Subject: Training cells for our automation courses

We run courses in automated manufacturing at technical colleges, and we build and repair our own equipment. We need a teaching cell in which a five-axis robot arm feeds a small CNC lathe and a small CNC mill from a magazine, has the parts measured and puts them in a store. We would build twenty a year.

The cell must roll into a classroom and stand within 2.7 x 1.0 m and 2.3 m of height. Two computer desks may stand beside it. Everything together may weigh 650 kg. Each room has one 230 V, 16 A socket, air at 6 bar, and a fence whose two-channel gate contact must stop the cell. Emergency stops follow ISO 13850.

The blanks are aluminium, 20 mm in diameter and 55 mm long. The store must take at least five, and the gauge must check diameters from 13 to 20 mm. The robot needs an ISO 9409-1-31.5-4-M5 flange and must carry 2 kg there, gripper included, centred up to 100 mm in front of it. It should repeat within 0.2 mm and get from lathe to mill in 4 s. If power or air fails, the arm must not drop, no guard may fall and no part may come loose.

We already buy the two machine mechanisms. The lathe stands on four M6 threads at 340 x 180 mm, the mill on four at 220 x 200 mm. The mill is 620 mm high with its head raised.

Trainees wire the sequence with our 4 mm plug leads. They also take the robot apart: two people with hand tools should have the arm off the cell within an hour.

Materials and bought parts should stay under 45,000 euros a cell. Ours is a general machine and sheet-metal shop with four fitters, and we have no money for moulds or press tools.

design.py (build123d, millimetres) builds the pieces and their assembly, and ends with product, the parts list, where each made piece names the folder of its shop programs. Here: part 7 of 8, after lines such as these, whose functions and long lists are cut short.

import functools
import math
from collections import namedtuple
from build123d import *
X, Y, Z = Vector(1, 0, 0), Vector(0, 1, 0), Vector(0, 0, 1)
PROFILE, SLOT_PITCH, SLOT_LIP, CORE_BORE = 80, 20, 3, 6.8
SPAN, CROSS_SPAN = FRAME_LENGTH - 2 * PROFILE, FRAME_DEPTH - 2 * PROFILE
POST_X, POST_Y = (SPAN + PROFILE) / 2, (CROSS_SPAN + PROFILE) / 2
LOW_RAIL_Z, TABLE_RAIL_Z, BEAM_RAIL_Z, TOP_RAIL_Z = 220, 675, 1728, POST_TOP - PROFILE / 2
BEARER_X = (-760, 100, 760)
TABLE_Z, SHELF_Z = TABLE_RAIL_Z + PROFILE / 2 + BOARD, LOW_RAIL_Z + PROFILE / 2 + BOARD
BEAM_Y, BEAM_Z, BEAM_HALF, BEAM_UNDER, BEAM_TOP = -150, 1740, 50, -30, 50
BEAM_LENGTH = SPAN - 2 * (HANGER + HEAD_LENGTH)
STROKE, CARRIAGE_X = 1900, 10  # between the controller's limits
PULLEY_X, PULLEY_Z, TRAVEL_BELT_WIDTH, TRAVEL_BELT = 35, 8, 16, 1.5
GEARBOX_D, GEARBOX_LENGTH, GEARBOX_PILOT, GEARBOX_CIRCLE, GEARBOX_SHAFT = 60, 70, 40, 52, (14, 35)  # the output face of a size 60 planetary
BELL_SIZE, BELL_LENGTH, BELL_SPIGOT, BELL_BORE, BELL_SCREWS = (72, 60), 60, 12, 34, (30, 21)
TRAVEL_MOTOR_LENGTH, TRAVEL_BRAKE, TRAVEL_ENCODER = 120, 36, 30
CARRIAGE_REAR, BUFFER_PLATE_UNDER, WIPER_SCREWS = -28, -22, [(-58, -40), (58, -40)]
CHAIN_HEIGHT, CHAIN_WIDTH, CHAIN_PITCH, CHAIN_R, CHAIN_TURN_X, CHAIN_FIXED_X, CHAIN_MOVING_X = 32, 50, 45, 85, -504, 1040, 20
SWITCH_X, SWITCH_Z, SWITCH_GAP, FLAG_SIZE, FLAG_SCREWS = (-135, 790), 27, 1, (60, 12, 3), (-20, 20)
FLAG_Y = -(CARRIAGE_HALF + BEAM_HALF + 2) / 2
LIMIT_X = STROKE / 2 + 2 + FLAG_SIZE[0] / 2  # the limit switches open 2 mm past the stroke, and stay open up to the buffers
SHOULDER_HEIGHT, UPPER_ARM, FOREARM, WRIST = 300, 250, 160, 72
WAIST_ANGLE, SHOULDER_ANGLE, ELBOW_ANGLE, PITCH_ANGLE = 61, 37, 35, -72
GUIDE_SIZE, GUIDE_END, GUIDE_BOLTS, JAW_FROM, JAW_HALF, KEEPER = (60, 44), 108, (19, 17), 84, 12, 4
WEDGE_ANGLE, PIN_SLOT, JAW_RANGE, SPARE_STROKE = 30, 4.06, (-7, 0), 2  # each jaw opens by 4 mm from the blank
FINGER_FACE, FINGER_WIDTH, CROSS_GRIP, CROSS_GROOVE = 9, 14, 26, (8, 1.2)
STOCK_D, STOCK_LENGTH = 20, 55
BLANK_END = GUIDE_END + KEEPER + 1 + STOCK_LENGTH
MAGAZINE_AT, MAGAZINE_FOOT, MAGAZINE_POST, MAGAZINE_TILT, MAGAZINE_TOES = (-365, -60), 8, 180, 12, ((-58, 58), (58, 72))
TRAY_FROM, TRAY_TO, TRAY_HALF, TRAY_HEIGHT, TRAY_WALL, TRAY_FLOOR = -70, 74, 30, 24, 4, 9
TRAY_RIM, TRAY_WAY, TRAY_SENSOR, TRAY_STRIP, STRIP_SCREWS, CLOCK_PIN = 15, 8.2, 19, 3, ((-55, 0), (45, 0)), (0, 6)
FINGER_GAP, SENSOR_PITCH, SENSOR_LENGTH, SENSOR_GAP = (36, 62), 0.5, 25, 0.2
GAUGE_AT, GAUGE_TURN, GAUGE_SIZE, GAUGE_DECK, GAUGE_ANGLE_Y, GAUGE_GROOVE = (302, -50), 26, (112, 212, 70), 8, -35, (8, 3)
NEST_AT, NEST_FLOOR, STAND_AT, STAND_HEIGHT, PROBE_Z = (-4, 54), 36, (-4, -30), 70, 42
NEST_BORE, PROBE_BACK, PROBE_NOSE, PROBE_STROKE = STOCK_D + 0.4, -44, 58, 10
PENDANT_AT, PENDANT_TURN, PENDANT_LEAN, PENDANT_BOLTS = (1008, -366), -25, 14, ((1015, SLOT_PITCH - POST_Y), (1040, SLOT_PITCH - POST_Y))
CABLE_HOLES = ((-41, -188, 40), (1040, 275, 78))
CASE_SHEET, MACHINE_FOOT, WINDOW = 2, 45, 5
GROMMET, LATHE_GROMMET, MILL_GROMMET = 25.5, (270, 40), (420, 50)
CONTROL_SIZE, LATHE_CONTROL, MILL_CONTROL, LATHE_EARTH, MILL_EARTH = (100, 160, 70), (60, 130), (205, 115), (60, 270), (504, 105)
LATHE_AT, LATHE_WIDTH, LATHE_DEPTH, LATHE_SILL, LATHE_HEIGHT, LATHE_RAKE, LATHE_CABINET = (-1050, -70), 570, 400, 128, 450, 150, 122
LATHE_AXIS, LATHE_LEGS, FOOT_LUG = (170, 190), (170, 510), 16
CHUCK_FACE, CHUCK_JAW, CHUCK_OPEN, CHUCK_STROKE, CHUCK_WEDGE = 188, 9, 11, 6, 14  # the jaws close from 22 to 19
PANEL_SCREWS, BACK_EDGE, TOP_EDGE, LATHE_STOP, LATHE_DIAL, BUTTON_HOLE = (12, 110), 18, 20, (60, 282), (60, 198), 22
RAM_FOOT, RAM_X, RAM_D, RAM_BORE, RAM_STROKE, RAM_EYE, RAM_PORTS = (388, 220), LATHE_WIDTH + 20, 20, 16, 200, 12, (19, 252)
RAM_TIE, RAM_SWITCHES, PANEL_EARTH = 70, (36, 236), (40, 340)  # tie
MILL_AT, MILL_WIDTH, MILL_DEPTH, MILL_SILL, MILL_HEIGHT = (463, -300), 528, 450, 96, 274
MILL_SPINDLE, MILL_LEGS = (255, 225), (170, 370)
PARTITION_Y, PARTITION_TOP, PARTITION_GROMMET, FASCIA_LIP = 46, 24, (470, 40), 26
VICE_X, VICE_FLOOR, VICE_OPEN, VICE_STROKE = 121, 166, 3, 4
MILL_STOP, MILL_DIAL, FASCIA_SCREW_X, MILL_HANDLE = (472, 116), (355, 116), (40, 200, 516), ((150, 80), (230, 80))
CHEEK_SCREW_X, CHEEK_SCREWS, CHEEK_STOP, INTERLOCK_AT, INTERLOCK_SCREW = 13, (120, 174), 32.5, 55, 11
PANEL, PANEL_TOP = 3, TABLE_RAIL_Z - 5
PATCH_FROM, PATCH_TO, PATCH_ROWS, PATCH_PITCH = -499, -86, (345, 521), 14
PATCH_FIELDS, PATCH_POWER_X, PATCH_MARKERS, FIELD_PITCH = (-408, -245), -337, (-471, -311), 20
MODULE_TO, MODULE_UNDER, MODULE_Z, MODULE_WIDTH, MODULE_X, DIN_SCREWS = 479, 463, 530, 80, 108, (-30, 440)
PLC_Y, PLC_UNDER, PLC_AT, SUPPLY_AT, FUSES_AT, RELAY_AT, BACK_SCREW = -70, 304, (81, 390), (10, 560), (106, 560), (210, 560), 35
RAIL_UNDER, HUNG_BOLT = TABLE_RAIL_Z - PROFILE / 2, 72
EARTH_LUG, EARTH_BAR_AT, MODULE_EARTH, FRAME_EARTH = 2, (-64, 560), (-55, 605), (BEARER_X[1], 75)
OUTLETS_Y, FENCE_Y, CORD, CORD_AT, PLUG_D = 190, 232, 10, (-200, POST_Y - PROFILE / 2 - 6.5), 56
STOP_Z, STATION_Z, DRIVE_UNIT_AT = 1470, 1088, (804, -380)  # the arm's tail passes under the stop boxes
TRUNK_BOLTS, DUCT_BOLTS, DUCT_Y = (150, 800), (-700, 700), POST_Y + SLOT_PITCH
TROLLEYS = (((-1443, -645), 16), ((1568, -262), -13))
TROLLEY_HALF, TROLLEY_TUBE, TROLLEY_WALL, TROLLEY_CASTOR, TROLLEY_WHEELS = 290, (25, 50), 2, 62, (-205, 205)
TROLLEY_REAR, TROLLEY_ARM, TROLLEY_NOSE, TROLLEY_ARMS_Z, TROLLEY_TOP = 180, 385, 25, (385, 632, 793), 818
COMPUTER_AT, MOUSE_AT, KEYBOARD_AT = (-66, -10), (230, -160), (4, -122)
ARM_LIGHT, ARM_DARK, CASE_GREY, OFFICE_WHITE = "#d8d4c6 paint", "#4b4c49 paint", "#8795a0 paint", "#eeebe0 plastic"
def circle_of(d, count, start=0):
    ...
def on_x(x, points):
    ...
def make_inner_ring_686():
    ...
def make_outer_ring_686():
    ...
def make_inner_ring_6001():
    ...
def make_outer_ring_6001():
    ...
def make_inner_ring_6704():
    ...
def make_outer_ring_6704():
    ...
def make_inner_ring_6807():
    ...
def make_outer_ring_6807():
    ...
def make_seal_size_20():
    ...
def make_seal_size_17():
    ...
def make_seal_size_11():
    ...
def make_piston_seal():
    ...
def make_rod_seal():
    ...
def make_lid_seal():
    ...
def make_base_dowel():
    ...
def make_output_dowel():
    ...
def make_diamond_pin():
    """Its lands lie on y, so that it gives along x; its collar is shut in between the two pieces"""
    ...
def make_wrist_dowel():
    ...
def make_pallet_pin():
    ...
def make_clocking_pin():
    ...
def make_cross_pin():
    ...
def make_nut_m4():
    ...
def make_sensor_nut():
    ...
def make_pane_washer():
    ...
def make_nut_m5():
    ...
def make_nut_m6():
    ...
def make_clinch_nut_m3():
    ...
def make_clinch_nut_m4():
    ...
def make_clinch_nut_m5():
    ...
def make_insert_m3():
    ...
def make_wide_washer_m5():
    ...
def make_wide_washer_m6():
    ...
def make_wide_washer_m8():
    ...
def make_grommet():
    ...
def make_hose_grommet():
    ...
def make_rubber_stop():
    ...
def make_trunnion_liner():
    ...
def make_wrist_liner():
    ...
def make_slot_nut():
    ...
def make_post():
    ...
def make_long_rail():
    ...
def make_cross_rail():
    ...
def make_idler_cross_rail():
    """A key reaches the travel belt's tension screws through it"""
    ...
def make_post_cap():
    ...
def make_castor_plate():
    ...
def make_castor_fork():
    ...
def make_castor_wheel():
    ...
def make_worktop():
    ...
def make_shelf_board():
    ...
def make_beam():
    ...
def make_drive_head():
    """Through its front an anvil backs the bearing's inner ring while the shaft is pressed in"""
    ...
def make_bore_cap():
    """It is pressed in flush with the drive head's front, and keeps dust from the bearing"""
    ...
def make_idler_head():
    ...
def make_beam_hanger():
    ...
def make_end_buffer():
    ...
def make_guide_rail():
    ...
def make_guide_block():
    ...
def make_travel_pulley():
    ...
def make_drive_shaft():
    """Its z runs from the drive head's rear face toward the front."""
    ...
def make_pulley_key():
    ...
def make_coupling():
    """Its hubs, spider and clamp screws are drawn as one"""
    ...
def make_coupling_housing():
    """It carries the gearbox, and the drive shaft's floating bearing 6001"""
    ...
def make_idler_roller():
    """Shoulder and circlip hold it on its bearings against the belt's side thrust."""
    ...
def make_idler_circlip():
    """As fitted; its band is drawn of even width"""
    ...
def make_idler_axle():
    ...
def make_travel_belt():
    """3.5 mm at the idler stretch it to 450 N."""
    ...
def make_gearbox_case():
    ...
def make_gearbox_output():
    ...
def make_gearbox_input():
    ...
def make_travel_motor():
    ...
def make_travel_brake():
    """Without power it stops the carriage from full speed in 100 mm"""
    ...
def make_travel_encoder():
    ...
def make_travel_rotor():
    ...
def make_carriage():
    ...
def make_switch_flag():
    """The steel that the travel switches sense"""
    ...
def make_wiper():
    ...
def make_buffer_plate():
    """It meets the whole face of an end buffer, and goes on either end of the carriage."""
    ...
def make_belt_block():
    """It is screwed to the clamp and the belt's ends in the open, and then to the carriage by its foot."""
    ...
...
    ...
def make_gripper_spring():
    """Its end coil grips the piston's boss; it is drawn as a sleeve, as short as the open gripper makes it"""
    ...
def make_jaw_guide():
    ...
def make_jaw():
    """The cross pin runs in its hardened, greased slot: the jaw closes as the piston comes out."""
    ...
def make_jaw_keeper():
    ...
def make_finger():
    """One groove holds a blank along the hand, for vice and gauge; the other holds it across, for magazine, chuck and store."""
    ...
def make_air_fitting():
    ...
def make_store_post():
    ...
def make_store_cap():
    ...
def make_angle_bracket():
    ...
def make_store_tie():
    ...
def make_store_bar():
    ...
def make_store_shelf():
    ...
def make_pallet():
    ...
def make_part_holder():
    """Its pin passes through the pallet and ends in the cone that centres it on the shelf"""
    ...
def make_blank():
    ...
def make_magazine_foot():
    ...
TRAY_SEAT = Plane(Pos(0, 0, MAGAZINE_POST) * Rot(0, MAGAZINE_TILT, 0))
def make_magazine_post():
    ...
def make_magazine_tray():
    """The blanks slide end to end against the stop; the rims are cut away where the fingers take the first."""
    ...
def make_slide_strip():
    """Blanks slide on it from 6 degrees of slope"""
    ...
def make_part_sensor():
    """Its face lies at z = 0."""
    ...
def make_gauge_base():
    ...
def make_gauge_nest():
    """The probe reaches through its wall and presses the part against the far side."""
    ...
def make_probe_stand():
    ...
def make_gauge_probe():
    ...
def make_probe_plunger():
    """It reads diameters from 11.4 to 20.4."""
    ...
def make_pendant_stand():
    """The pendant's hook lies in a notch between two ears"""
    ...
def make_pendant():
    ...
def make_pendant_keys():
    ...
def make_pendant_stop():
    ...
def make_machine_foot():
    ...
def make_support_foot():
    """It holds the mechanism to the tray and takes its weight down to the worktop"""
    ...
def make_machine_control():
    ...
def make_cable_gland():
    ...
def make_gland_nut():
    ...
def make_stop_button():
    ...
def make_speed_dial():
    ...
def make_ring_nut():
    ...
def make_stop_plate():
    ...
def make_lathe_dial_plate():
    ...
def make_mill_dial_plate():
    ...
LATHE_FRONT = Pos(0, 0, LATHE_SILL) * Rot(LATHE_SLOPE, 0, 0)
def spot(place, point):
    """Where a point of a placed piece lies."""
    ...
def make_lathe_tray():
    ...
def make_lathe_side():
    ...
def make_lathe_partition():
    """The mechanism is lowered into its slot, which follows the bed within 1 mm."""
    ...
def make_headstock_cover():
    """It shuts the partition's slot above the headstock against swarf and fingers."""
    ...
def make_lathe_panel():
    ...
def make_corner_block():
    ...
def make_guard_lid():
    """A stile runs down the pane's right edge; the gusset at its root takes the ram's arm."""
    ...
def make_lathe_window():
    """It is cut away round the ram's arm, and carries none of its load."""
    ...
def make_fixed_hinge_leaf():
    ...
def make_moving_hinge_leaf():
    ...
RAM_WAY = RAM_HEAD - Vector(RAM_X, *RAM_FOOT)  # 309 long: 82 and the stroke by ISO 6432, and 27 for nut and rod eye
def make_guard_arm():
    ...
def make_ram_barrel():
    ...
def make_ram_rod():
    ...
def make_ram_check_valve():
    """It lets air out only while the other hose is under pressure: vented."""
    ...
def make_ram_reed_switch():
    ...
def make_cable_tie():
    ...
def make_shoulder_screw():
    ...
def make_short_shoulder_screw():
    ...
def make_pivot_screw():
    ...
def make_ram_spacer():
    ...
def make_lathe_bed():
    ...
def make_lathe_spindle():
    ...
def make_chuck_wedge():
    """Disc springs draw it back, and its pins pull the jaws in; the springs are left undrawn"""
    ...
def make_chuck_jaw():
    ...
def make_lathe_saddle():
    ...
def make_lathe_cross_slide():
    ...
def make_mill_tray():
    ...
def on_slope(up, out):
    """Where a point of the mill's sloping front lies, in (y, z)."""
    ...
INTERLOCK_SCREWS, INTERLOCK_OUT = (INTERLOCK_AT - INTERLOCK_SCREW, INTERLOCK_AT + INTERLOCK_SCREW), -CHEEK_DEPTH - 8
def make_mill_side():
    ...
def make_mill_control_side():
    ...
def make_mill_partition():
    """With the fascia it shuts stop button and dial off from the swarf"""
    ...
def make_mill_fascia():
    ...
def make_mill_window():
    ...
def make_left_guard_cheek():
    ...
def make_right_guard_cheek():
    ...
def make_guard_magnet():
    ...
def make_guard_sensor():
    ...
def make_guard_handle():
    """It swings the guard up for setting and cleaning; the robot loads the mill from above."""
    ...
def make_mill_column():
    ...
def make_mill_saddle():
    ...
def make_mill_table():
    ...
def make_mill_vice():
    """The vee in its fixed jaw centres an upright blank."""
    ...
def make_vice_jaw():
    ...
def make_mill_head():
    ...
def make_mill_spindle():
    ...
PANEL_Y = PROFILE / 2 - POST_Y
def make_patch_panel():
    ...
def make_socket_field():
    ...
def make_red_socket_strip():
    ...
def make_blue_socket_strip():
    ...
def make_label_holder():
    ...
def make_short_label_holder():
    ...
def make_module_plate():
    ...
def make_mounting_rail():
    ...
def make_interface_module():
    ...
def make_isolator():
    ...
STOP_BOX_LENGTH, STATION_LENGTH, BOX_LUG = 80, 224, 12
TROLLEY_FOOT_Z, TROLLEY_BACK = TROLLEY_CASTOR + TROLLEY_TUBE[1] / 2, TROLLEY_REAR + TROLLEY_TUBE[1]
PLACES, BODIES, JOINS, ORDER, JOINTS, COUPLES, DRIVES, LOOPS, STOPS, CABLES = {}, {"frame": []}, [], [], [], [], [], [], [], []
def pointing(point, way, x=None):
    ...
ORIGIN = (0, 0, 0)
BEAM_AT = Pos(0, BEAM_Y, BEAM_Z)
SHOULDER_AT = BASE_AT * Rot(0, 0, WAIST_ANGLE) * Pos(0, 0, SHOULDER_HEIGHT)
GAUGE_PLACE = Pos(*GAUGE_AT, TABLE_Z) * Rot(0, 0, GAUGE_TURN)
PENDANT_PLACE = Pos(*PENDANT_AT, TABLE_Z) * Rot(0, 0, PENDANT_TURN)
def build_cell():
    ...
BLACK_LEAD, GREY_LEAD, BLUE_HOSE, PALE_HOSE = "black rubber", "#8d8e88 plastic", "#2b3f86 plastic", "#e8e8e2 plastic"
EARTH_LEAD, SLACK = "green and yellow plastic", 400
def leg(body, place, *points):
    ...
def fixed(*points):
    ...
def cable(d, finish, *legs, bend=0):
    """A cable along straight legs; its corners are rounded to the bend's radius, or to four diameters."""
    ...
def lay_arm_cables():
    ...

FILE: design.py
def lay_station_cables():
    """What comes from above the worktop; it all goes down through the rear hole, each cable in a lane of its own."""
    duct_z, chain_z, under_rail, (hole_x, hole_y, _) = TABLE_Z + 20, BEAM_Z + CHAIN_LOW, BEAM_RAIL_Z - PROFILE / 2 - 6, CABLE_HOLES[1]
    lathe, mill = (functools.partial(leg, "frame", Pos(*at, TABLE_Z + MACHINE_FOOT)) for at in (LATHE_AT, MILL_AT))
    lanes, box_x, motor_x = iter(circle_of(24, 5) + circle_of(48, 12) + circle_of(68, 12)), SPAN / 2 - 14, -BEAM_LENGTH / 2 - PULLEY_X

    def below(unit):
        u, v = next(lanes)
        along = [(480 + u, hole_y + v, 500 + u / 2), (480 + u, PLC_Y - 40 + v, 500 + u / 2)]
        ends = {"drive unit": [(850 + 3 * u, 100, 440 + v), (850 + 3 * u, DRIVE_UNIT_AT[1] + 331, 440 + v)],
                "amplifier": [(900, 200, 570), (900, 115, 570)],
                "limits": [(860 + u, 200, 570 + v), (860 + u, 115, 570 + v)],
                "relay": [*along, (380, PLC_Y - 40 + v, RELAY_AT[1] + u), (RELAY_AT[0] + 67, PLC_Y - 40 + v, RELAY_AT[1] + u)],
                "controller": [*along, (300, PLC_Y - 40 + v, 485 + u / 2), (290, PLC_Y - 40 + v, 450 + u / 2), (PLC_AT[0] + 165, PLC_Y - 40 + v, 450 + u / 2)],
                "isolator": [along[0], (480 + u, -300, 500 + u / 2), (492, -290, 612), (492, -386, 612), (MODULE_X - 101 + u, -386, 610), (MODULE_X - 101 + u, -386, MODULE_Z + 43)],
                "valves": [(900, hole_y + v, 625), (-500 + u, hole_y + v, 625), (-500 + u, -145 + v, 625), (BEARER_X[0] + 178, -145 + v, 625)]}
        return fixed((hole_x + u, hole_y + v, duct_z + 10), (hole_x + u, hole_y + v, 520 + u), *ends[unit])

    def down_post(y):
        return fixed((POST_X - 10, 290 + y, under_rail - 8), (POST_X - 10, 290 + y, TABLE_Z + 8), (1092, 290 + y, TABLE_Z + 8))

    def from_beam(y):
        return fixed((1080, BEAM_Y + y, chain_z), (1080, 290 + y, chain_z), (1080, 290 + y, under_rail)) + down_post(y)

    def through_chain(y):
        bend = [(CHAIN_TURN_X + x, y, CHAIN_LOW + CHAIN_R + z) for x, z in circle_of(2 * CHAIN_R, 12, 90)[:7]]
        return leg("carriage", BEAM_AT, (CHAIN_MOVING_X, y, CHAIN_LOW + 2 * CHAIN_R)) + leg("chain bend", BEAM_AT, *bend)

    def through_duct(y):
        return fixed((-1080, DUCT_Y + y, duct_z), (hole_x, DUCT_Y + y, duct_z))

    def along_duct(x, lane):
        return fixed((x, DUCT_Y - 24 - 5 * lane, TABLE_Z + 3), (980, DUCT_Y - 24 - 5 * lane, TABLE_Z + 3))

    for s in (-1, 1):  # the robot's motor and signal cables, and the gripper's hoses
        cable(10, BLACK_LEAD, through_chain(10 * s), from_beam(10 * s), below("drive unit"))
        cable(4, BLACK_LEAD, through_chain(2.2 * s), from_beam(2.2 * s), below("valves"))
    motor_end = BEAM_Y + BEAM_HALF + BELL_LENGTH + GEARBOX_LENGTH + TRAVEL_MOTOR_LENGTH + TRAVEL_BRAKE + TRAVEL_ENCODER
    cable(8, BLACK_LEAD, fixed((motor_x, motor_end, BEAM_Z + PULLEY_Z), (motor_x, motor_end + 50, BEAM_Z + PULLEY_Z), (-1090, 312, under_rail), (-POST_X, 312, 1630), (-POST_X, 312, 860), (-1080, 300, duct_z)),
          through_duct(12), below("amplifier"))
    for x, y in zip(SWITCH_X, (-42, -47)):
        cable(3, GREY_LEAD, leg("frame", BEAM_AT, (x, -59, SWITCH_Z + 53), (x, -59, 125 - x // 40), (x + 60, y, 110), (x + 110, y, BEAM_TOP + 3), (1040, y, BEAM_TOP + 3)),
              from_beam(y + 24), below("controller"), bend=30)
    for s, y in ((-1, 42), (1, 47)):  # the limit switches
        x = s * LIMIT_X
        cable(3, GREY_LEAD, leg("frame", BEAM_AT, (x, -FLAG_Y, CARRIAGE_REAR + 66), (x, -FLAG_Y, 68), (x + 30, y, BEAM_TOP + 3), (1040, y, BEAM_TOP + 3)), from_beam(y - 29), below("limits"))
    cable(6, BLACK_LEAD, fixed((-box_x, 20 - POST_Y, STOP_Z - STOP_BOX_LENGTH / 2), (-box_x, 20 - POST_Y, STATION_Z + STATION_LENGTH / 2)))
    cable(8, BLACK_LEAD, fixed((30 - box_x, -POST_Y, STATION_Z - STATION_LENGTH / 2), (30 - box_x, -POST_Y, 860), (-1092, -280, TABLE_Z + 5), (-1092, 280, TABLE_Z + 5)),
          through_duct(3), below("relay"), bend=60)
    cable(6, BLACK_LEAD, fixed((box_x, 34 - POST_Y, STOP_Z), (box_x, -305, STOP_Z), (POST_X, -312, 1480), (POST_X, -312, under_rail)), down_post(22), below("relay"))
    for u, unit in ((0, "drive unit"), (8, "relay")):  # the pendant's keys, and the two channels of its stop button
        cable(6, BLACK_LEAD, leg("frame", PENDANT_PLACE * Rot(90 - PENDANT_LEAN, 0, 0), (-34, 228 - 2 * u, 13), (-62, 220 - 2 * u, 32), (-80 + 2 * u, 150, 44), (-85 + 2 * u, 60, 40)),
              fixed((900 + u, -350, TABLE_Z + 4), (920 + u, -290 - u, TABLE_Z + 4), (1060 + u, -282 - u, TABLE_Z + 4), (1060 + u, 200, TABLE_Z + 4)), below(unit))
    gauge, (x, y), probe = functools.partial(leg, "frame", GAUGE_PLACE), STAND_AT, GAUGE_SIZE[2] + PROBE_Z
    cable(4, GREY_LEAD, gauge((x, y + PROBE_BACK, probe), (x, -100, probe), (100, -85, 90), (112, -20, 3)), along_duct(405, 3), below("controller"), bend=30)
    cable(4, PALE_HOSE, gauge((x + 10, y + PROBE_BACK + 6, probe), (92, y + PROBE_BACK + 6, probe), (103, -20, 3)), along_duct(395, 5), below("valves"), bend=30)
    sensor = Pos(*MAGAZINE_AT, TABLE_Z + MAGAZINE_FOOT) * TRAY_SEAT.location
    cable(3, GREY_LEAD, leg("frame", sensor, (TRAY_TO - TRAY_WALL + SENSOR_LENGTH, 0, TRAY_SENSOR), (TRAY_TO + 36, 0, TRAY_SENSOR)), fixed((-285, 0, 860), (-315, 180, TABLE_Z + 3)),
          along_duct(-315, 2), below("controller"), bend=30)
    (y, z), face, ram = LATHE_GROMMET, LATHE_DEPTH - CASE_SHEET - CONTROL_SIZE[2], Pos(*LATHE_AT, TABLE_Z + MACHINE_FOOT) * pointing((RAM_X, *RAM_FOOT), RAM_WAY, X)
    lines = ((7, "isolator", -4.5, 0), (6, "relay", 4.5, 0), (4, "controller", 0, 6))  # each machine's mains with its earth core, its stop loop and its bus

    def out_of_lathe(u, v):
        return lathe((64 + 2.5 * u, y + u, z + v), (-25, y + u, z + v), (-85 + 2 * u, y + u + 20, 3 * u + v - 5), (-30, 365, v - 25)) + through_duct(u + v - 10)

    for d, unit, u, v in lines:
        cable(d, BLACK_LEAD, lathe((64 + 2.5 * u, face, 110), (64 + 2.5 * u, y + u, 110)), out_of_lathe(u, v), below(unit))
    cable(4, PALE_HOSE, lathe((64, 200, 150), (64, y - 12, 150), (64, y - 12, 70)), out_of_lathe(0, -6), below("valves"))  # air opens the chuck
    cable(7, BLACK_LEAD, lathe((45, face, 135), (45, 285, 135), (45, 245, 185), (45, 200, 185)))  # to the lathe's motors
    cable(3, GREY_LEAD, lathe((90, face, 170), (90, 200, 170)))  # chuck shut on a part
    saddle, slide = (functools.partial(leg, body, Pos(*LATHE_AT, TABLE_Z + MACHINE_FOOT)) for body in ("lathe saddle", "lathe slide"))
    cable(6, BLACK_LEAD, saddle((369, 236, 378), (420, 236, 378)), lathe((484, 250, 280), (452, 270, 150), (490, 275, 90), (500, 240, 90)), bend=SLACK)  # the cross slide's stepper
    cable(4, BLACK_LEAD, slide((376, 205, 312), (412, 205, 312)), saddle((412, 240, 230), (380, 240, 230)), bend=SLACK)  # the turret
    for s, w in zip((-1, 1), RAM_SWITCHES):  # guard shut, and guard open
        cable(3, GREY_LEAD, leg("ram barrel", ram, (0, 11.5, w - 7 * s), (0, 11.5, RAM_TIE + 26 + 4 * s), (30, 11.5, RAM_TIE + 26 + 4 * s)),
              lathe((RAM_X + 25, y + 30 + 3 * s, 130), (RAM_X + 10, y + 3 * s, z), (100 + 4 * s, y + 3 * s, z), (100 + 4 * s, y + 3 * s, 75), (100 + 4 * s, face, 75)))
    cable(4, EARTH_LEAD, lathe(*[(LATHE_EARTH[0], LATHE_DEPTH - 5, w) for w in (LATHE_CONTROL[1] + CONTROL_SIZE[1] / 2, LATHE_EARTH[1] - 20)]))
    strap = [(PANEL_EARTH[1] + 20, LATHE_HEIGHT - 3), (385, LATHE_HEIGHT - 3), (385, LATHE_CONTROL[1] + CONTROL_SIZE[1] / 2)]
    cable(4, EARTH_LEAD, lathe(*on_x(PANEL_EARTH[0], strap)))
    for s, device, port, other in ((-1, LATHE_DIAL, *RAM_PORTS), (1, LATHE_STOP, *RAM_PORTS[::-1])):  # the lathe's panel, and the hoses of its guard with their pilot lines
        cable(3, PALE_HOSE, leg("ram barrel", ram, (19, -12, port - 4.5 * s), (19, -12, port - 40 * s), (29, 0, port - 80 * s), (29, 0, other + 6 * s)))
        cable(4, BLACK_LEAD, lathe(*(spot(LATHE_FRONT, (*device, depth)) for depth in (-31, -55)), (76 + 8 * s, 250, 310), (76 + 8 * s, 250, 195), (76 + 8 * s, face, 195)))
        cable(4, PALE_HOSE, leg("ram barrel", ram, (19, -18, port), (19, -42 - 3 * s, port)), lathe((RAM_X + 19, LATHE_DEPTH + 48 + 3 * s, 225), (LATHE_WIDTH - 30 + 6 * s, LATHE_DEPTH + 22, 150)),
              along_duct(LATHE_AT[0] + LATHE_WIDTH - 30 + 6 * s, (s + 1) / 2), below("valves"), bend=20)
    x, (y, z) = MILL_SPINDLE[0], MILL_GROMMET
    cable(6, BLACK_LEAD, mill((x - 30, 400, z), (x - 30, y, z), (-25, y, z), (-85, y, 180), (10, 400, 325), (150, 380, 338), (x - 27, 380, 322)), bend=150)
    rear, wall = MILL_CONTROL[0] + CONTROL_SIZE[1] / 2, MILL_WIDTH - CASE_SHEET
    head, table = (functools.partial(leg, body, Pos(*MILL_AT, TABLE_Z + MACHINE_FOOT)) for body in ("mill head", "mill table"))

    def to_control(u, v, start=wall - 60):
        """From inside the mill, through a hole of the gland."""
        outside = MILL_WIDTH + 36 + u
        return mill((start, y + u, z + v), (outside, y + u, z + v), (outside, rear + 45, MILL_CONTROL[1] + 3 * v), (outside, rear, MILL_CONTROL[1] + 3 * v))

    motor = head((x + 122, MILL_SPINDLE[1] + 30, 535), (405, 268, 520), (405, 300, 400))
    cable(7, BLACK_LEAD, motor, mill((370, 310, 290), (350, 440, 300), (340, 416, 170)), to_control(-4.5, -2, 340), bend=40)
    cable(7, BLACK_LEAD, mill((x + 27, 386, 145), (320, 386, 145)), to_control(3.5, -4, 330))  # to the mill's steppers
    cable(4, EARTH_LEAD, mill((MILL_EARTH[0], MILL_DEPTH - 5, MILL_EARTH[1] - 20), (MILL_EARTH[0], MILL_DEPTH - 5, 66), (wall - 60, MILL_DEPTH - 5, 60)), to_control(0.5, 7))
    cable(3, GREY_LEAD, table((168, MILL_SPINDLE[1] + 26, 157), (168, MILL_SPINDLE[1] + 46, 157)), mill((38, 304, 170), (38, 366, 130), (156, 380, 66)), to_control(-4, 5.5, 170))  # vice shut on a part
    for side, u, v in ((10, 0, 2.5), (MILL_WIDTH - 10, -7.5, 3)):  # guard shut, two channels
        lead = [(side, *on_slope(INTERLOCK_AT + up, INTERLOCK_OUT)) for up in (18, 34)]
        cable(3, GREY_LEAD, mill(*lead, (side, 110, 150), (side, 110, 26), (side, 380, 26)), to_control(u, v, 60 if side < x else wall - 70))
    grommet_x, grommet_z = PARTITION_GROMMET
    cable(4, BLACK_LEAD, mill((MILL_DIAL[0] + 7, 24, MILL_DIAL[1]), (MILL_STOP[0] - 7, 24, MILL_STOP[1])))
    cable(5, BLACK_LEAD, mill((grommet_x, 20, MILL_STOP[1] - 7), (grommet_x, 20, grommet_z), (grommet_x, 360, grommet_z)), to_control(6, 3))
    for d, unit, u, v in lines:
        cable(d, BLACK_LEAD, mill((MILL_WIDTH + 54 - 2 * u, rear, 85 + v), (MILL_WIDTH + 54 - 2 * u, 480, 85 + v)), below(unit))
    cable(4, PALE_HOSE, table((160, MILL_SPINDLE[1] + 26, 157), (160, MILL_SPINDLE[1] + 42, 157)), mill((30, 300, 170), (30, 370, 130), (150, 380, 60), (150, y + 6, z), (-30, y + 6, z)),
          along_duct(MILL_AT[0] - 30, 4), below("valves"))  # air opens the vice


def lay_control_cables():
    for s in (-1, 1):  # from the air unit to the valves
        cable(8, BLUE_HOSE, fixed((-1080, -170 + 28 * s, 505), (-1080, -170 + 28 * s, 480), (-1030 + 10 * s, -170 + 28 * s, 495), (-1005 + 10 * s, -145 + 20 * s, 615),
                                  (BEARER_X[0] - 178, -145 + 20 * s, 615)), bend=SLACK)
    cable(3, GREY_LEAD, fixed((SLOT_PITCH - POST_X + 105, -208, 603), (-410, -208, 603), (-410, -120, PLC_AT[1] + 15), (PLC_AT[0] - 165, -120, PLC_AT[1] + 15)))  # air pressure
    cable(6, GREY_LEAD, fixed((BEARER_X[0] + 178, -110, 610), (-420, -110, 610), (-420, -110, PLC_AT[1]), (PLC_AT[0] - 165, -110, PLC_AT[1])))
    fields = [[(x + 25, -290, z), (x + 25, PANEL_Y + 18, z)] for x in PATCH_FIELDS for z in PATCH_ROWS]
    modules = [[(MODULE_X + MODULE_WIDTH * k, PANEL_Y - 26, z) for z in (450, MODULE_Z - 56)] for k in range(5)]
    for k, end in enumerate(fields + modules):  # from the controller's cards to the patch panel and the interface modules
        x, under = PLC_AT[0] - 144 + 33 * k, PLC_AT[1] - 82
        sag = under - 45 - 12 * (k % 3)
        cable(7, GREY_LEAD, fixed((x, PLC_Y - 60, under), (x, PLC_Y - 60, sag), (x - 60, -200, sag), (x - 60, -215, min(end[0][2], 450)), *end), bend=40)
    feeds = ([(SUPPLY_AT[0] - 60, PLC_Y - 50, SUPPLY_AT[1] - 20), (PATCH_POWER_X, PLC_Y - 50, SUPPLY_AT[1] - 20)],
             [(FUSES_AT[0], PLC_Y - 70, 595), (FUSES_AT[0], PLC_Y - 120, 595), (PATCH_POWER_X, PLC_Y - 120, 595)])
    for feed, z in zip(feeds, PATCH_ROWS):  # 0 V, and fused 24 V, for the socket strips
        cable(4, GREY_LEAD, fixed(*feed, (PATCH_POWER_X, -290, z), (PATCH_POWER_X, PANEL_Y + 18, z)))
    gland = (MODULE_X - 126, PANEL_Y - 26)
    cable(CORD, BLACK_LEAD, fixed((CORD_AT[0] - 90, CORD_AT[1], PLUG_D / 2), (*CORD_AT, PLUG_D / 2), (*CORD_AT, 410), (CORD_AT[0], -240, 410), (gland[0], -265, 405),
                                  (gland[0], gland[1] - 7.5, 405), (gland[0], gland[1] - 7.5, MODULE_Z - 66)))  # mains cord 3 x 2.5
    bar = [[(EARTH_BAR_AT[0], PLC_Y - y, EARTH_BAR_AT[1] + z) for y in (14, 50)] for z in (-20, 0, 20)]
    cable(4, EARTH_LEAD, fixed(*bar[0], (EARTH_BAR_AT[0], -290, 442), (gland[0], gland[1] + 8, 442), (gland[0], gland[1] + 8, MODULE_Z - 66)))
    cable(4, EARTH_LEAD, fixed(*bar[1], *[(MODULE_EARTH[0], PANEL_Y + PANEL + 3, z) for z in (EARTH_BAR_AT[1], MODULE_EARTH[1] - 20)]))
    cable(4, EARTH_LEAD, fixed(*bar[2], (-105, PLC_Y - 50, 600), (-105, FRAME_EARTH[1], RAIL_UNDER - 3), (FRAME_EARTH[0] - 20, FRAME_EARTH[1], RAIL_UNDER - 3)))
    cable(8, GREY_LEAD, fixed((MODULE_X - 66, gland[1], MODULE_Z - 22), (MODULE_X - 66, gland[1], 445), (MODULE_X - 66, -280, 445), (-125, -225, 470), (-125, 110, 605),
                              (BEARER_X[1] - 45, 110, 605), (BEARER_X[1] - 45, OUTLETS_Y - 32, 605)))
    side, rear = PLC_AT[0] + 165, DRIVE_UNIT_AT[1] + 331
    cable(5, GREY_LEAD, fixed((side, PLC_Y - 25, 420), (330, PLC_Y - 25, 420), (330, 30, 470), (660, 30, 470), (660, rear, 470)))  # bus to the drive unit
    cable(5, GREY_LEAD, fixed((720, rear, 460), (720, 40, 460), (720, 40, RAIL_UNDER - 110)))  # the travel axis's command
    cable(5, GREY_LEAD, fixed((RELAY_AT[0], PLC_Y - 50, RELAY_AT[1] - 50), (RELAY_AT[0], PLC_Y - 50, PLC_AT[1] + 82)))
    cable(6, BLACK_LEAD, fixed((BEARER_X[0] + 30, FENCE_Y, 600), (-300, FENCE_Y, 600), (-300, PLC_Y - 30, 600), (-130, PLC_Y - 30, 627), (250, PLC_Y - 30, 627),
                               (250, PLC_Y - 30, RELAY_AT[1] + 50)))  # both channels of the fence's gate contact
    for u, (x, z) in ((-6, SUPPLY_AT), (6, RELAY_AT)):  # mains from the isolator
        cable(8, GREY_LEAD, fixed((gland[0] + u, gland[1], MODULE_Z - 66), (gland[0] + u, gland[1], 425), (gland[0] + u, -270, 425), (x, -250, z), (x, PLC_Y - 100, z)))
    for z, end in ((602, [(560, 60, 602), (BEARER_X[2] - 150, 60, 602)]), (592, [(560, -15, 592), (680, -15, 592), (680, -15, 500), (680, DRIVE_UNIT_AT[1] + 331, 500)])):  # from the contactors
        cable(8, BLACK_LEAD, fixed((RELAY_AT[0] + 67, PLC_Y - 80, z), (560, PLC_Y - 80, z), *end))
    for x0, x1 in ((SUPPLY_AT[0] + 60, FUSES_AT[0] - 21), (FUSES_AT[0] + 21, RELAY_AT[0] - 67)):  # 24 V through the fuses
        cable(5, GREY_LEAD, fixed((x0, PLC_Y - 50, FUSES_AT[1]), (x1, PLC_Y - 50, FUSES_AT[1])))
    for z, end in ((570, [(545, 90, 570), (BEARER_X[2] - 150, 90, 570)]), (562, [(545, 0, 562), (545, 0, 515), (640, 0, 515), (640, rear, 515)])):  # quick stop for the drives
        cable(4, GREY_LEAD, fixed((RELAY_AT[0] + 67, PLC_Y - 90, z), (545, PLC_Y - 90, z), *end))
    cable(8, GREY_LEAD, fixed((FUSES_AT[0], PLC_Y - 50, FUSES_AT[1] - 50), (FUSES_AT[0], PLC_Y - 50, PLC_AT[1] + 82)))
    ports = ([(-140, OUTLETS_Y + 14, 612), (-140, PLC_Y - 40, 450), (PLC_AT[0] - 165, PLC_Y - 40, 450)], [(975, OUTLETS_Y - 30, 500), (975, 60, 490), (975, rear, 490)])
    for (at, turn), s, port in zip(TROLLEYS, (-1, 1), ports):
        desk, back = functools.partial(leg, "frame", Pos(*at, TROLLEY_TOP + 2 * CASE_SHEET) * Rot(0, 0, turn)), COMPUTER_AT[1] + 210
        cable(4, OFFICE_WHITE, desk((0, KEYBOARD_AT[1] + 85, -158), (0, 270, -150), (0, 270, 40), (0, back, 40)), bend=40)
        cable(3, OFFICE_WHITE, desk((MOUSE_AT[0], MOUSE_AT[1] + 52, 8), (MOUSE_AT[0], 0, 3), (200, 230, 10), (100, 230, 40), (100, back, 40)), bend=40)
        cable(7, OFFICE_WHITE, desk((COMPUTER_AT[0], back - 40, 230), (COMPUTER_AT[0], back + 45, 230), (COMPUTER_AT[0], back + 45, 90), (COMPUTER_AT[0], back, 90)), bend=40)
        cable(6, OFFICE_WHITE, desk(*[(COMPUTER_AT[0] - 40, back + y, z) for y, z in ((-40, 230), (45, 230), (45, 120), (0, 120))]), bend=40)  # the monitor's mains
        for d, k, end in ((7, 0, [(BEARER_X[1] + 70 * s, OUTLETS_Y, 612)]), (5, 1, port)):  # mains and data go down the upright and under the worktop
            x, y = COMPUTER_AT[0] - 90 - 30 * k, TROLLEY_BACK + 22 + 10 * k
            under_rail = [(s * (POST_X + 25 + 9 * k), v, 618) for v in ((-270, OUTLETS_Y + 14 * k) if s < 0 else (OUTLETS_Y - 30 * k,))]
            cable(d, GREY_LEAD, desk((x, back, 60), (x, y, 60), (x, y, -14), (-s * TROLLEY_HALF, y, -14), (-s * TROLLEY_HALF, y, -200)), fixed(*under_rail, *end))


# ---------------------------------------------------------------- The work cycle

def pose(x, waist, shoulder, elbow, pitch):
    values = {"travel": x - CARRIAGE_X, "waist": waist - WAIST_ANGLE, "shoulder": shoulder - SHOULDER_ANGLE, "elbow": elbow - ELBOW_ANGLE, "wrist pitch": pitch - PITCH_ANGLE}
    return {joint: round(value, 3) for joint, value in values.items()}


def reach(point, waist, bend=1, tilt=0, tool=BLANK_END):
    """The pose that puts the end of the gripped blank, or another tool point, at a point; bend is the elbow's side, and tilt leans the hand outward."""
    x, y, z = point
    turn, lean, hand = math.radians(waist), math.radians(tilt), WRIST + tool
    radius = (y - BEAM_Y) / math.cos(turn)
    out, down = radius - hand * math.sin(lean), SHOULDER_AT.position.Z - z - hand * math.cos(lean)
    elbow = bend * math.acos((out ** 2 + down ** 2 - UPPER_ARM ** 2 - FOREARM ** 2) / (2 * UPPER_ARM * FOREARM))
    shoulder = math.atan2(out, down) - math.atan2(FOREARM * math.sin(elbow), UPPER_ARM + FOREARM * math.cos(elbow))
    return pose(x - radius * math.sin(turn), waist, *map(math.degrees, (shoulder, elbow, lean - shoulder - elbow)))


def work_cycle():
    """The robot takes a blank from the gauge, reaches in to the lathe's chuck, has the mill's vice clamp the blank, and brings it back to be measured."""
    # The blank stays along the hand; for the chuck it is gripped across, and regripped on a pallet of the upper shelf
    chuck = Vector(*LATHE_AT, TABLE_Z + MACHINE_FOOT) + (238, *LATHE_AXIS)
    vice = Vector(*MILL_AT, TABLE_Z + MACHINE_FOOT) + (VICE_X + 0.2, MILL_SPINDLE[1], VICE_FLOOR + 0.1)
    over_nest, at_nest, in_nest = (reach(spot(GAUGE_PLACE, (*NEST_AT, GAUGE_SIZE[2] + NEST_FLOOR + lift)), WAIST_ANGLE) for lift in (50, 12, 0.1))
    tucked_right, tucked_left, at_guard = pose(0, WAIST_ANGLE, 5, 100, -88), pose(0, -90, 5, 100, -88), pose(-530, -90, 15, 105, -88)
    over_vice, near_vice, in_vice = (reach(vice + lift, 78, -1) for lift in ((1, 0, 130), (1, 0, 30), ORIGIN))
    in_lathe = reach(chuck, -25, tilt=33)
    before_chuck, in_chuck = (reach(chuck + X * x, 0, tilt=25, tool=GUIDE_END + CROSS_GRIP) for x in (10, -14))
    beside_mill, chuck_shut = {**over_vice, "travel": -100}, round((CHUCK_OPEN - STOCK_D / 2) / math.tan(math.radians(CHUCK_WEDGE)), 1)
    moves = [(over_nest, 0.3), ({**tucked_right, "guard ram": 80, "lathe z": 15}, 0.6), ({**tucked_left, "guard ram": RAM_STROKE, "lathe z": 37}, 0.9), ({**at_guard, "lathe z": 52}, 0.6),
             (in_lathe, 0.5), (before_chuck, 0.3), (in_chuck, 0.15), ({"chuck": chuck_shut}, 0.15), (before_chuck, 0.15), (in_lathe, 0.3), (at_guard, 0.5), (tucked_left, 0.5),
             ({**tucked_right, "guard ram": 100, "lathe z": 30}, 0.9), ({**beside_mill, "tool roll": 102, "guard ram": 0, "lathe z": 0}, 1.2), ({**over_vice, "lathe x": -8, "lathe spindle": 720}, 0.4),
             ({**near_vice, "lathe z": -6, "lathe spindle": 1440}, 0.3), (in_vice, 0.15), ({"vice": VICE_OPEN - 0.2}, 0.1), ({"grip": JAW_RANGE[0]}, 0.15), ({"grip": 0}, 0.15), ({"vice": 0}, 0.1),
             (near_vice, 0.15), (over_vice, 0.3), ({**beside_mill, "lathe x": 0, "lathe z": 0}, 0.4), ({**over_nest, "tool roll": 0, "mill x": 20, "mill z": -15, "mill spindle": 720}, 0.9),
             ({**at_nest, "mill y": 6}, 0.25), (in_nest, 0.15), ({"probe": 1.2}, 0.15), ({"probe": 0, "chuck": 0}, 0.15), (at_nest, 0.15),
             (dict.fromkeys([*over_nest, "mill x", "mill y", "mill z"], 0), 0.8)]
    return [{"move": move, "seconds": seconds} for move, seconds in moves]


if __name__ == "__main__":
    build_cell()
    lay_arm_cables()
    lay_station_cables()
    lay_control_cables()
    assembly = Compound(children=[
        *[at * make_inner_ring_686() for at in PLACES["Inner ring 686"]],  # Inner ring 686
        *[at * make_outer_ring_686() for at in PLACES["Outer ring 686"]],  # Outer ring 686
        *[at * make_inner_ring_6001() for at in PLACES["Inner ring 6001"]],  # Inner ring 6001
        *[at * make_outer_ring_6001() for at in PLACES["Outer ring 6001"]],  # Outer ring 6001
        *[at * make_inner_ring_6704() for at in PLACES["Inner ring 6704"]],  # Inner ring 6704
        *[at * make_outer_ring_6704() for at in PLACES["Outer ring 6704"]],  # Outer ring 6704
        *[at * make_inner_ring_6807() for at in PLACES["Inner ring 6807"]],  # Inner ring 6807
        *[at * make_outer_ring_6807() for at in PLACES["Outer ring 6807"]],  # Outer ring 6807
        *[at * make_seal_size_20() for at in PLACES["Seal size 20"]],  # Seal size 20
        *[at * make_seal_size_17() for at in PLACES["Seal size 17"]],  # Seal size 17
        *[at * make_seal_size_11() for at in PLACES["Seal size 11"]],  # Seal size 11
        *[at * make_piston_seal() for at in PLACES["Piston seal"]],  # Piston seal
        *[at * make_rod_seal() for at in PLACES["Rod seal"]],  # Rod seal
        *[at * make_lid_seal() for at in PLACES["Lid seal"]],  # Lid seal
        *[at * make_base_dowel() for at in PLACES["Base dowel"]],  # Base dowel
        *[at * make_output_dowel() for at in PLACES["Output dowel"]],  # Output dowel
        *[at * make_diamond_pin() for at in PLACES["Diamond pin"]],  # Diamond pin
        *[at * make_wrist_dowel() for at in PLACES["Wrist dowel"]],  # Wrist dowel
        *[at * make_pallet_pin() for at in PLACES["Pallet pin"]],  # Pallet pin
        *[at * make_clocking_pin() for at in PLACES["Clocking pin"]],  # Clocking pin
        *[at * make_cross_pin() for at in PLACES["Cross pin"]],  # Cross pin
        *[at * make_nut_m4() for at in PLACES["Nut M4"]],  # Nut M4
        *[at * make_sensor_nut() for at in PLACES["Sensor nut"]],  # Sensor nut
        *[at * make_pane_washer() for at in PLACES["Pane washer"]],  # Pane washer
        *[at * make_nut_m5() for at in PLACES["Nut M5"]],  # Nut M5
        *[at * make_nut_m6() for at in PLACES["Nut M6"]],  # Nut M6
        *[at * make_clinch_nut_m3() for at in PLACES["Clinch nut M3"]],  # Clinch nut M3
        *[at * make_clinch_nut_m4() for at in PLACES["Clinch nut M4"]],  # Clinch nut M4
        *[at * make_clinch_nut_m5() for at in PLACES["Clinch nut M5"]],  # Clinch nut M5
        *[at * make_insert_m3() for at in PLACES["Insert M3"]],  # Insert M3
        *[at * make_wide_washer_m5() for at in PLACES["Wide washer M5"]],  # Wide washer M5
        *[at * make_wide_washer_m6() for at in PLACES["Wide washer M6"]],  # Wide washer M6
        *[at * make_wide_washer_m8() for at in PLACES["Wide washer M8"]],  # Wide washer M8
        *[at * make_grommet() for at in PLACES["Grommet"]],  # Grommet
        *[at * make_hose_grommet() for at in PLACES["Hose grommet"]],  # Hose grommet
        *[at * make_rubber_stop() for at in PLACES["Rubber stop"]],  # Rubber stop
        *[at * make_trunnion_liner() for at in PLACES["Trunnion liner"]],  # Trunnion liner
        *[at * make_wrist_liner() for at in PLACES["Wrist liner"]],  # Wrist liner
        *[at * make_slot_nut() for at in PLACES["Slot nut"]],  # Slot nut
        *[at * make_post() for at in PLACES["Post"]],  # Post
        *[at * make_long_rail() for at in PLACES["Long rail"]],  # Long rail
        *[at * make_cross_rail() for at in PLACES["Cross rail"]],  # Cross rail
        *[at * make_idler_cross_rail() for at in PLACES["Idler cross rail"]],  # Idler cross rail
        *[at * make_post_cap() for at in PLACES["Post cap"]],  # Post cap
        *[at * make_castor_plate() for at in PLACES["Castor plate"]],  # Castor plate
        *[at * make_castor_fork() for at in PLACES["Castor fork"]],  # Castor fork
        *[at * make_castor_wheel() for at in PLACES["Castor wheel"]],  # Castor wheel
        *[at * make_worktop() for at in PLACES["Worktop"]],  # Worktop
        *[at * make_shelf_board() for at in PLACES["Shelf board"]],  # Shelf board
        *[at * make_beam() for at in PLACES["Beam"]],  # Beam
        *[at * make_drive_head() for at in PLACES["Drive head"]],  # Drive head
        *[at * make_bore_cap() for at in PLACES["Bore cap"]],  # Bore cap
        *[at * make_idler_head() for at in PLACES["Idler head"]],  # Idler head
        *[at * make_beam_hanger() for at in PLACES["Beam hanger"]],  # Beam hanger
        *[at * make_end_buffer() for at in PLACES["End buffer"]],  # End buffer
        *[at * make_guide_rail() for at in PLACES["Guide rail"]],  # Guide rail
        *[at * make_guide_block() for at in PLACES["Guide block"]],  # Guide block
        *[at * make_travel_pulley() for at in PLACES["Travel pulley"]],  # Travel pulley
        *[at * make_drive_shaft() for at in PLACES["Drive shaft"]],  # Drive shaft
        *[at * make_pulley_key() for at in PLACES["Pulley key"]],  # Pulley key
        *[at * make_coupling() for at in PLACES["Coupling"]],  # Coupling
        *[at * make_coupling_housing() for at in PLACES["Coupling housing"]],  # Coupling housing
        *[at * make_idler_roller() for at in PLACES["Idler roller"]],  # Idler roller
        *[at * make_idler_circlip() for at in PLACES["Idler circlip"]],  # Idler circlip
        *[at * make_idler_axle() for at in PLACES["Idler axle"]],  # Idler axle
        *[at * make_travel_belt() for at in PLACES["Travel belt"]],  # Travel belt
        *[at * make_gearbox_case() for at in PLACES["Gearbox case"]],  # Gearbox case
        *[at * make_gearbox_output() for at in PLACES["Gearbox output"]],  # Gearbox output
        *[at * make_gearbox_input() for at in PLACES["Gearbox input"]],  # Gearbox input
        *[at * make_travel_motor() for at in PLACES["Travel motor"]],  # Travel motor
        *[at * make_travel_brake() for at in PLACES["Travel brake"]],  # Travel brake
        *[at * make_travel_encoder() for at in PLACES["Travel encoder"]],  # Travel encoder
        *[at * make_travel_rotor() for at in PLACES["Travel rotor"]],  # Travel rotor
        *[at * make_carriage() for at in PLACES["Carriage"]],  # Carriage
        *[at * make_switch_flag() for at in PLACES["Switch flag"]],  # Switch flag
        *[at * make_wiper() for at in PLACES["Wiper"]],  # Wiper
        *[at * make_buffer_plate() for at in PLACES["Buffer plate"]],  # Buffer plate
        *[at * make_belt_block() for at in PLACES["Belt block"]],  # Belt block
        *[at * make_belt_clamp() for at in PLACES["Belt clamp"]],  # Belt clamp
        *[at * make_arm_adapter() for at in PLACES["Arm adapter"]],  # Arm adapter
        *[at * make_chain_mast() for at in PLACES["Chain mast"]],  # Chain mast
        *[at * make_mast_arm() for at in PLACES["Mast arm"]],  # Mast arm
        *[at * make_mast_cap() for at in PLACES["Mast cap"]],  # Mast cap
        *[at * make_chain_bracket() for at in PLACES["Chain bracket"]],  # Chain bracket
        *[at * make_chain_run() for at in PLACES["Chain run"]],  # Chain run
        *[at * make_chain_bend() for at in PLACES["Chain bend"]],  # Chain bend
        *[at * make_chain_end_link() for at in PLACES["Chain end link"]],  # Chain end link
        *[at * make_proximity_switch() for at in PLACES["Proximity switch"]],  # Proximity switch
        *[at * make_limit_sensor() for at in PLACES["Limit sensor"]],  # Limit sensor
        *[at * make_main_circular_spline() for at in PLACES["Main circular spline"]],  # Main circular spline
        *[at * make_main_flexspline() for at in PLACES["Main flexspline"]],  # Main flexspline
        *[at * make_main_wave_generator() for at in PLACES["Main wave generator"]],  # Main wave generator
        *[at * make_waist_wave_generator() for at in PLACES["Waist wave generator"]],  # Waist wave generator

        *[at * make_elbow_circular_spline() for at in PLACES["Elbow circular spline"]],  # Elbow circular spline
        *[at * make_elbow_flexspline() for at in PLACES["Elbow flexspline"]],  # Elbow flexspline
        *[at * make_elbow_wave_generator() for at in PLACES["Elbow wave generator"]],  # Elbow wave generator
        *[at * make_pitch_circular_spline() for at in PLACES["Pitch circular spline"]],  # Pitch circular spline
        *[at * make_pitch_flexspline() for at in PLACES["Pitch flexspline"]],  # Pitch flexspline
        *[at * make_pitch_wave_generator() for at in PLACES["Pitch wave generator"]],  # Pitch wave generator
        *[at * make_roll_circular_spline() for at in PLACES["Roll circular spline"]],  # Roll circular spline
        *[at * make_roll_flexspline() for at in PLACES["Roll flexspline"]],  # Roll flexspline
        *[at * make_roll_wave_generator() for at in PLACES["Roll wave generator"]],  # Roll wave generator
        *[at * make_arm_motor_stator() for at in PLACES["Arm motor stator"]],  # Arm motor stator
        *[at * make_arm_motor_rotor() for at in PLACES["Arm motor rotor"]],  # Arm motor rotor
        *[at * make_arm_motor_brake() for at in PLACES["Arm motor brake"]],  # Arm motor brake
        *[at * make_arm_motor_encoder() for at in PLACES["Arm motor encoder"]],  # Arm motor encoder
        *[at * make_wrist_motor_stator() for at in PLACES["Wrist motor stator"]],  # Wrist motor stator
        *[at * make_wrist_motor_rotor() for at in PLACES["Wrist motor rotor"]],  # Wrist motor rotor
        *[at * make_wrist_motor_brake() for at in PLACES["Wrist motor brake"]],  # Wrist motor brake
        *[at * make_wrist_motor_encoder() for at in PLACES["Wrist motor encoder"]],  # Wrist motor encoder
        *[at * make_roll_motor_encoder() for at in PLACES["Roll motor encoder"]],  # Roll motor encoder
        *[at * make_roll_motor_plug() for at in PLACES["Roll motor plug"]],  # Roll motor plug
        *[at * make_motor_pulley() for at in PLACES["Motor pulley"]],  # Motor pulley
        *[at * make_joint_pulley() for at in PLACES["Joint pulley"]],  # Joint pulley
        *[at * make_shoulder_belt() for at in PLACES["Shoulder belt"]],  # Shoulder belt
        *[at * make_elbow_belt() for at in PLACES["Elbow belt"]],  # Elbow belt
        *[at * make_pitch_belt() for at in PLACES["Pitch belt"]],  # Pitch belt
        *[at * make_motor_spacer() for at in PLACES["Motor spacer"]],  # Motor spacer
        *[at * make_pitch_spacer() for at in PLACES["Pitch spacer"]],  # Pitch spacer
        *[at * make_card_spacer() for at in PLACES["Card spacer"]],  # Card spacer
        *[at * make_shoulder_cap() for at in PLACES["Shoulder cap"]],  # Shoulder cap
        *[at * make_elbow_cap() for at in PLACES["Elbow cap"]],  # Elbow cap
        *[at * make_pitch_cap() for at in PLACES["Pitch cap"]],  # Pitch cap
        *[at * make_bearing_bridge() for at in PLACES["Bearing bridge"]],  # Bearing bridge
        *[at * make_waist_motor_flange() for at in PLACES["Waist motor flange"]],  # Waist motor flange
        *[at * make_roll_motor_flange() for at in PLACES["Roll motor flange"]],  # Roll motor flange
        *[at * make_shoulder_shaft() for at in PLACES["Shoulder shaft"]],  # Shoulder shaft
        *[at * make_elbow_shaft() for at in PLACES["Elbow shaft"]],  # Elbow shaft
        *[at * make_pitch_shaft() for at in PLACES["Pitch shaft"]],  # Pitch shaft
        *[at * make_trunnion() for at in PLACES["Trunnion"]],  # Trunnion
        *[at * make_wrist_trunnion() for at in PLACES["Wrist trunnion"]],  # Wrist trunnion
        *[at * make_motor_plate() for at in PLACES["Motor plate"]],  # Motor plate
        *[at * make_pitch_motor_plate() for at in PLACES["Pitch motor plate"]],  # Pitch motor plate
        *[at * make_base() for at in PLACES["Base"]],  # Base
        *[at * make_socket_plate() for at in PLACES["Socket plate"]],  # Socket plate
        *[at * make_base_connector() for at in PLACES["Base connector"]],  # Base connector
        *[at * make_conduit_gland() for at in PLACES["Conduit gland"]],  # Conduit gland
        *[at * make_conduit_elbow() for at in PLACES["Conduit elbow"]],  # Conduit elbow
        *[at * make_shoulder_body() for at in PLACES["Shoulder body"]],  # Shoulder body
        *[at * make_shoulder_belt_cover() for at in PLACES["Shoulder belt cover"]],  # Shoulder belt cover
        *[at * make_shoulder_card_cover() for at in PLACES["Shoulder card cover"]],  # Shoulder card cover
        *[at * make_hub_cap() for at in PLACES["Hub cap"]],  # Hub cap
        *[at * make_upper_arm() for at in PLACES["Upper arm"]],  # Upper arm
        *[at * make_upper_arm_cover() for at in PLACES["Upper arm cover"]],  # Upper arm cover
        *[at * make_forearm() for at in PLACES["Forearm"]],  # Forearm
        *[at * make_forearm_cover() for at in PLACES["Forearm cover"]],  # Forearm cover
        *[at * make_hand_outlet() for at in PLACES["Hand outlet"]],  # Hand outlet
        *[at * make_outlet_plug() for at in PLACES["Outlet plug"]],  # Outlet plug
        *[at * make_wrist_housing() for at in PLACES["Wrist housing"]],  # Wrist housing
        *[at * make_tool_flange() for at in PLACES["Tool flange"]],  # Tool flange
        *[at * make_relay_card() for at in PLACES["Relay card"]],  # Relay card
        *[at * make_backup_battery() for at in PLACES["Backup battery"]],  # Backup battery
        *[at * make_screen_tag() for at in PLACES["Screen tag"]],  # Screen tag
        *[at * make_gripper_adapter() for at in PLACES["Gripper adapter"]],  # Gripper adapter
        *[at * make_gripper_body() for at in PLACES["Gripper body"]],  # Gripper body
        *[at * make_gripper_spring() for at in PLACES["Gripper spring"]],  # Gripper spring
        *[at * make_piston() for at in PLACES["Piston"]],  # Piston
        *[at * make_jaw_guide() for at in PLACES["Jaw guide"]],  # Jaw guide
        *[at * make_jaw() for at in PLACES["Jaw"]],  # Jaw
        *[at * make_jaw_keeper() for at in PLACES["Jaw keeper"]],  # Jaw keeper
        *[at * make_finger() for at in PLACES["Finger"]],  # Finger
        *[at * make_air_fitting() for at in PLACES["Air fitting"]],  # Air fitting
        *[at * make_store_post() for at in PLACES["Store post"]],  # Store post
        *[at * make_store_cap() for at in PLACES["Store cap"]],  # Store cap
        *[at * make_angle_bracket() for at in PLACES["Angle bracket"]],  # Angle bracket
        *[at * make_store_tie() for at in PLACES["Store tie"]],  # Store tie
        *[at * make_store_bar() for at in PLACES["Store bar"]],  # Store bar
        *[at * make_store_shelf() for at in PLACES["Store shelf"]],  # Store shelf
        *[at * make_pallet() for at in PLACES["Pallet"]],  # Pallet
        *[at * make_part_holder() for at in PLACES["Part holder"]],  # Part holder
        *[at * make_blank() for at in PLACES["Blank"]],  # Blank
        *[at * make_magazine_foot() for at in PLACES["Magazine foot"]],  # Magazine foot
        *[at * make_magazine_post() for at in PLACES["Magazine post"]],  # Magazine post
        *[at * make_magazine_tray() for at in PLACES["Magazine tray"]],  # Magazine tray
        *[at * make_slide_strip() for at in PLACES["Slide strip"]],  # Slide strip
        *[at * make_part_sensor() for at in PLACES["Part sensor"]],  # Part sensor
        *[at * make_gauge_base() for at in PLACES["Gauge base"]],  # Gauge base
        *[at * make_gauge_nest() for at in PLACES["Gauge nest"]],  # Gauge nest
        *[at * make_probe_stand() for at in PLACES["Probe stand"]],  # Probe stand
        *[at * make_gauge_probe() for at in PLACES["Gauge probe"]],  # Gauge probe
        *[at * make_probe_plunger() for at in PLACES["Probe plunger"]],  # Probe plunger
        *[at * make_pendant_stand() for at in PLACES["Pendant stand"]],  # Pendant stand
        *[at * make_pendant() for at in PLACES["Pendant"]],  # Pendant
        *[at * make_pendant_keys() for at in PLACES["Pendant keys"]],  # Pendant keys
        *[at * make_pendant_stop() for at in PLACES["Pendant stop"]],  # Pendant stop
        *[at * make_machine_foot() for at in PLACES["Machine foot"]],  # Machine foot
        *[at * make_support_foot() for at in PLACES["Support foot"]],  # Support foot
        *[at * make_machine_control() for at in PLACES["Machine control"]],  # Machine control
        *[at * make_cable_gland() for at in PLACES["Cable gland"]],  # Cable gland
        *[at * make_gland_nut() for at in PLACES["Gland nut"]],  # Gland nut
        *[at * make_stop_button() for at in PLACES["Stop button"]],  # Stop button
        *[at * make_speed_dial() for at in PLACES["Speed dial"]],  # Speed dial
        *[at * make_ring_nut() for at in PLACES["Ring nut"]],  # Ring nut
        *[at * make_stop_plate() for at in PLACES["Stop plate"]],  # Stop plate
        *[at * make_lathe_dial_plate() for at in PLACES["Lathe dial plate"]],  # Lathe dial plate
        *[at * make_mill_dial_plate() for at in PLACES["Mill dial plate"]],  # Mill dial plate
        *[at * make_lathe_tray() for at in PLACES["Lathe tray"]],  # Lathe tray
        *[at * make_lathe_side() for at in PLACES["Lathe side"]],  # Lathe side
        *[at * make_lathe_partition() for at in PLACES["Lathe partition"]],  # Lathe partition
        *[at * make_headstock_cover() for at in PLACES["Headstock cover"]],  # Headstock cover
        *[at * make_lathe_panel() for at in PLACES["Lathe panel"]],  # Lathe panel
        *[at * make_corner_block() for at in PLACES["Corner block"]],  # Corner block
        *[at * make_guard_lid() for at in PLACES["Guard lid"]],  # Guard lid
        *[at * make_lathe_window() for at in PLACES["Lathe window"]],  # Lathe window
        *[at * make_fixed_hinge_leaf() for at in PLACES["Fixed hinge leaf"]],  # Fixed hinge leaf
        *[at * make_moving_hinge_leaf() for at in PLACES["Moving hinge leaf"]],  # Moving hinge leaf
        *[at * make_guard_arm() for at in PLACES["Guard arm"]],  # Guard arm
        *[at * make_ram_barrel() for at in PLACES["Ram barrel"]],  # Ram barrel
        *[at * make_ram_rod() for at in PLACES["Ram rod"]],  # Ram rod
        *[at * make_ram_check_valve() for at in PLACES["Ram check valve"]],  # Ram check valve
        *[at * make_ram_reed_switch() for at in PLACES["Ram reed switch"]],  # Ram reed switch
        *[at * make_cable_tie() for at in PLACES["Cable tie"]],  # Cable tie
        *[at * make_shoulder_screw() for at in PLACES["Shoulder screw"]],  # Shoulder screw
        *[at * make_short_shoulder_screw() for at in PLACES["Short shoulder screw"]],  # Short shoulder screw
        *[at * make_pivot_screw() for at in PLACES["Pivot screw"]],  # Pivot screw
        *[at * make_ram_spacer() for at in PLACES["Ram spacer"]],  # Ram spacer
        *[at * make_lathe_bed() for at in PLACES["Lathe bed"]],  # Lathe bed
        *[at * make_lathe_spindle() for at in PLACES["Lathe spindle"]],  # Lathe spindle
        *[at * make_chuck_wedge() for at in PLACES["Chuck wedge"]],  # Chuck wedge
        *[at * make_chuck_jaw() for at in PLACES["Chuck jaw"]],  # Chuck jaw
        *[at * make_lathe_saddle() for at in PLACES["Lathe saddle"]],  # Lathe saddle
        *[at * make_lathe_cross_slide() for at in PLACES["Lathe cross slide"]],  # Lathe cross slide
        *[at * make_mill_tray() for at in PLACES["Mill tray"]],  # Mill tray
        *[at * make_mill_side() for at in PLACES["Mill side"]],  # Mill side
        *[at * make_mill_control_side() for at in PLACES["Mill control side"]],  # Mill control side
        *[at * make_mill_partition() for at in PLACES["Mill partition"]],  # Mill partition
        *[at * make_mill_fascia() for at in PLACES["Mill fascia"]],  # Mill fascia
        *[at * make_mill_window() for at in PLACES["Mill window"]],  # Mill window
        *[at * make_left_guard_cheek() for at in PLACES["Left guard cheek"]],  # Left guard cheek
        *[at * make_right_guard_cheek() for at in PLACES["Right guard cheek"]],  # Right guard cheek
        *[at * make_guard_magnet() for at in PLACES["Guard magnet"]],  # Guard magnet
        *[at * make_guard_sensor() for at in PLACES["Guard sensor"]],  # Guard sensor
        *[at * make_guard_handle() for at in PLACES["Guard handle"]],  # Guard handle
        *[at * make_mill_column() for at in PLACES["Mill column"]],  # Mill column
        *[at * make_mill_saddle() for at in PLACES["Mill saddle"]],  # Mill saddle
        *[at * make_mill_table() for at in PLACES["Mill table"]],  # Mill table
        *[at * make_mill_vice() for at in PLACES["Mill vice"]],  # Mill vice
        *[at * make_vice_jaw() for at in PLACES["Vice jaw"]],  # Vice jaw
        *[at * make_mill_head() for at in PLACES["Mill head"]],  # Mill head
        *[at * make_mill_spindle() for at in PLACES["Mill spindle"]],  # Mill spindle
        *[at * make_patch_panel() for at in PLACES["Patch panel"]],  # Patch panel
        *[at * make_socket_field() for at in PLACES["Socket field"]],  # Socket field
        *[at * make_red_socket_strip() for at in PLACES["Red socket strip"]],  # Red socket strip
        *[at * make_blue_socket_strip() for at in PLACES["Blue socket strip"]],  # Blue socket strip
        *[at * make_label_holder() for at in PLACES["Label holder"]],  # Label holder
        *[at * make_short_label_holder() for at in PLACES["Short label holder"]],  # Short label holder
        *[at * make_module_plate() for at in PLACES["Module plate"]],  # Module plate
        *[at * make_mounting_rail() for at in PLACES["Mounting rail"]],  # Mounting rail
        *[at * make_interface_module() for at in PLACES["Interface module"]],  # Interface module
        *[at * make_isolator() for at in PLACES["Isolator"]],  # Isolator
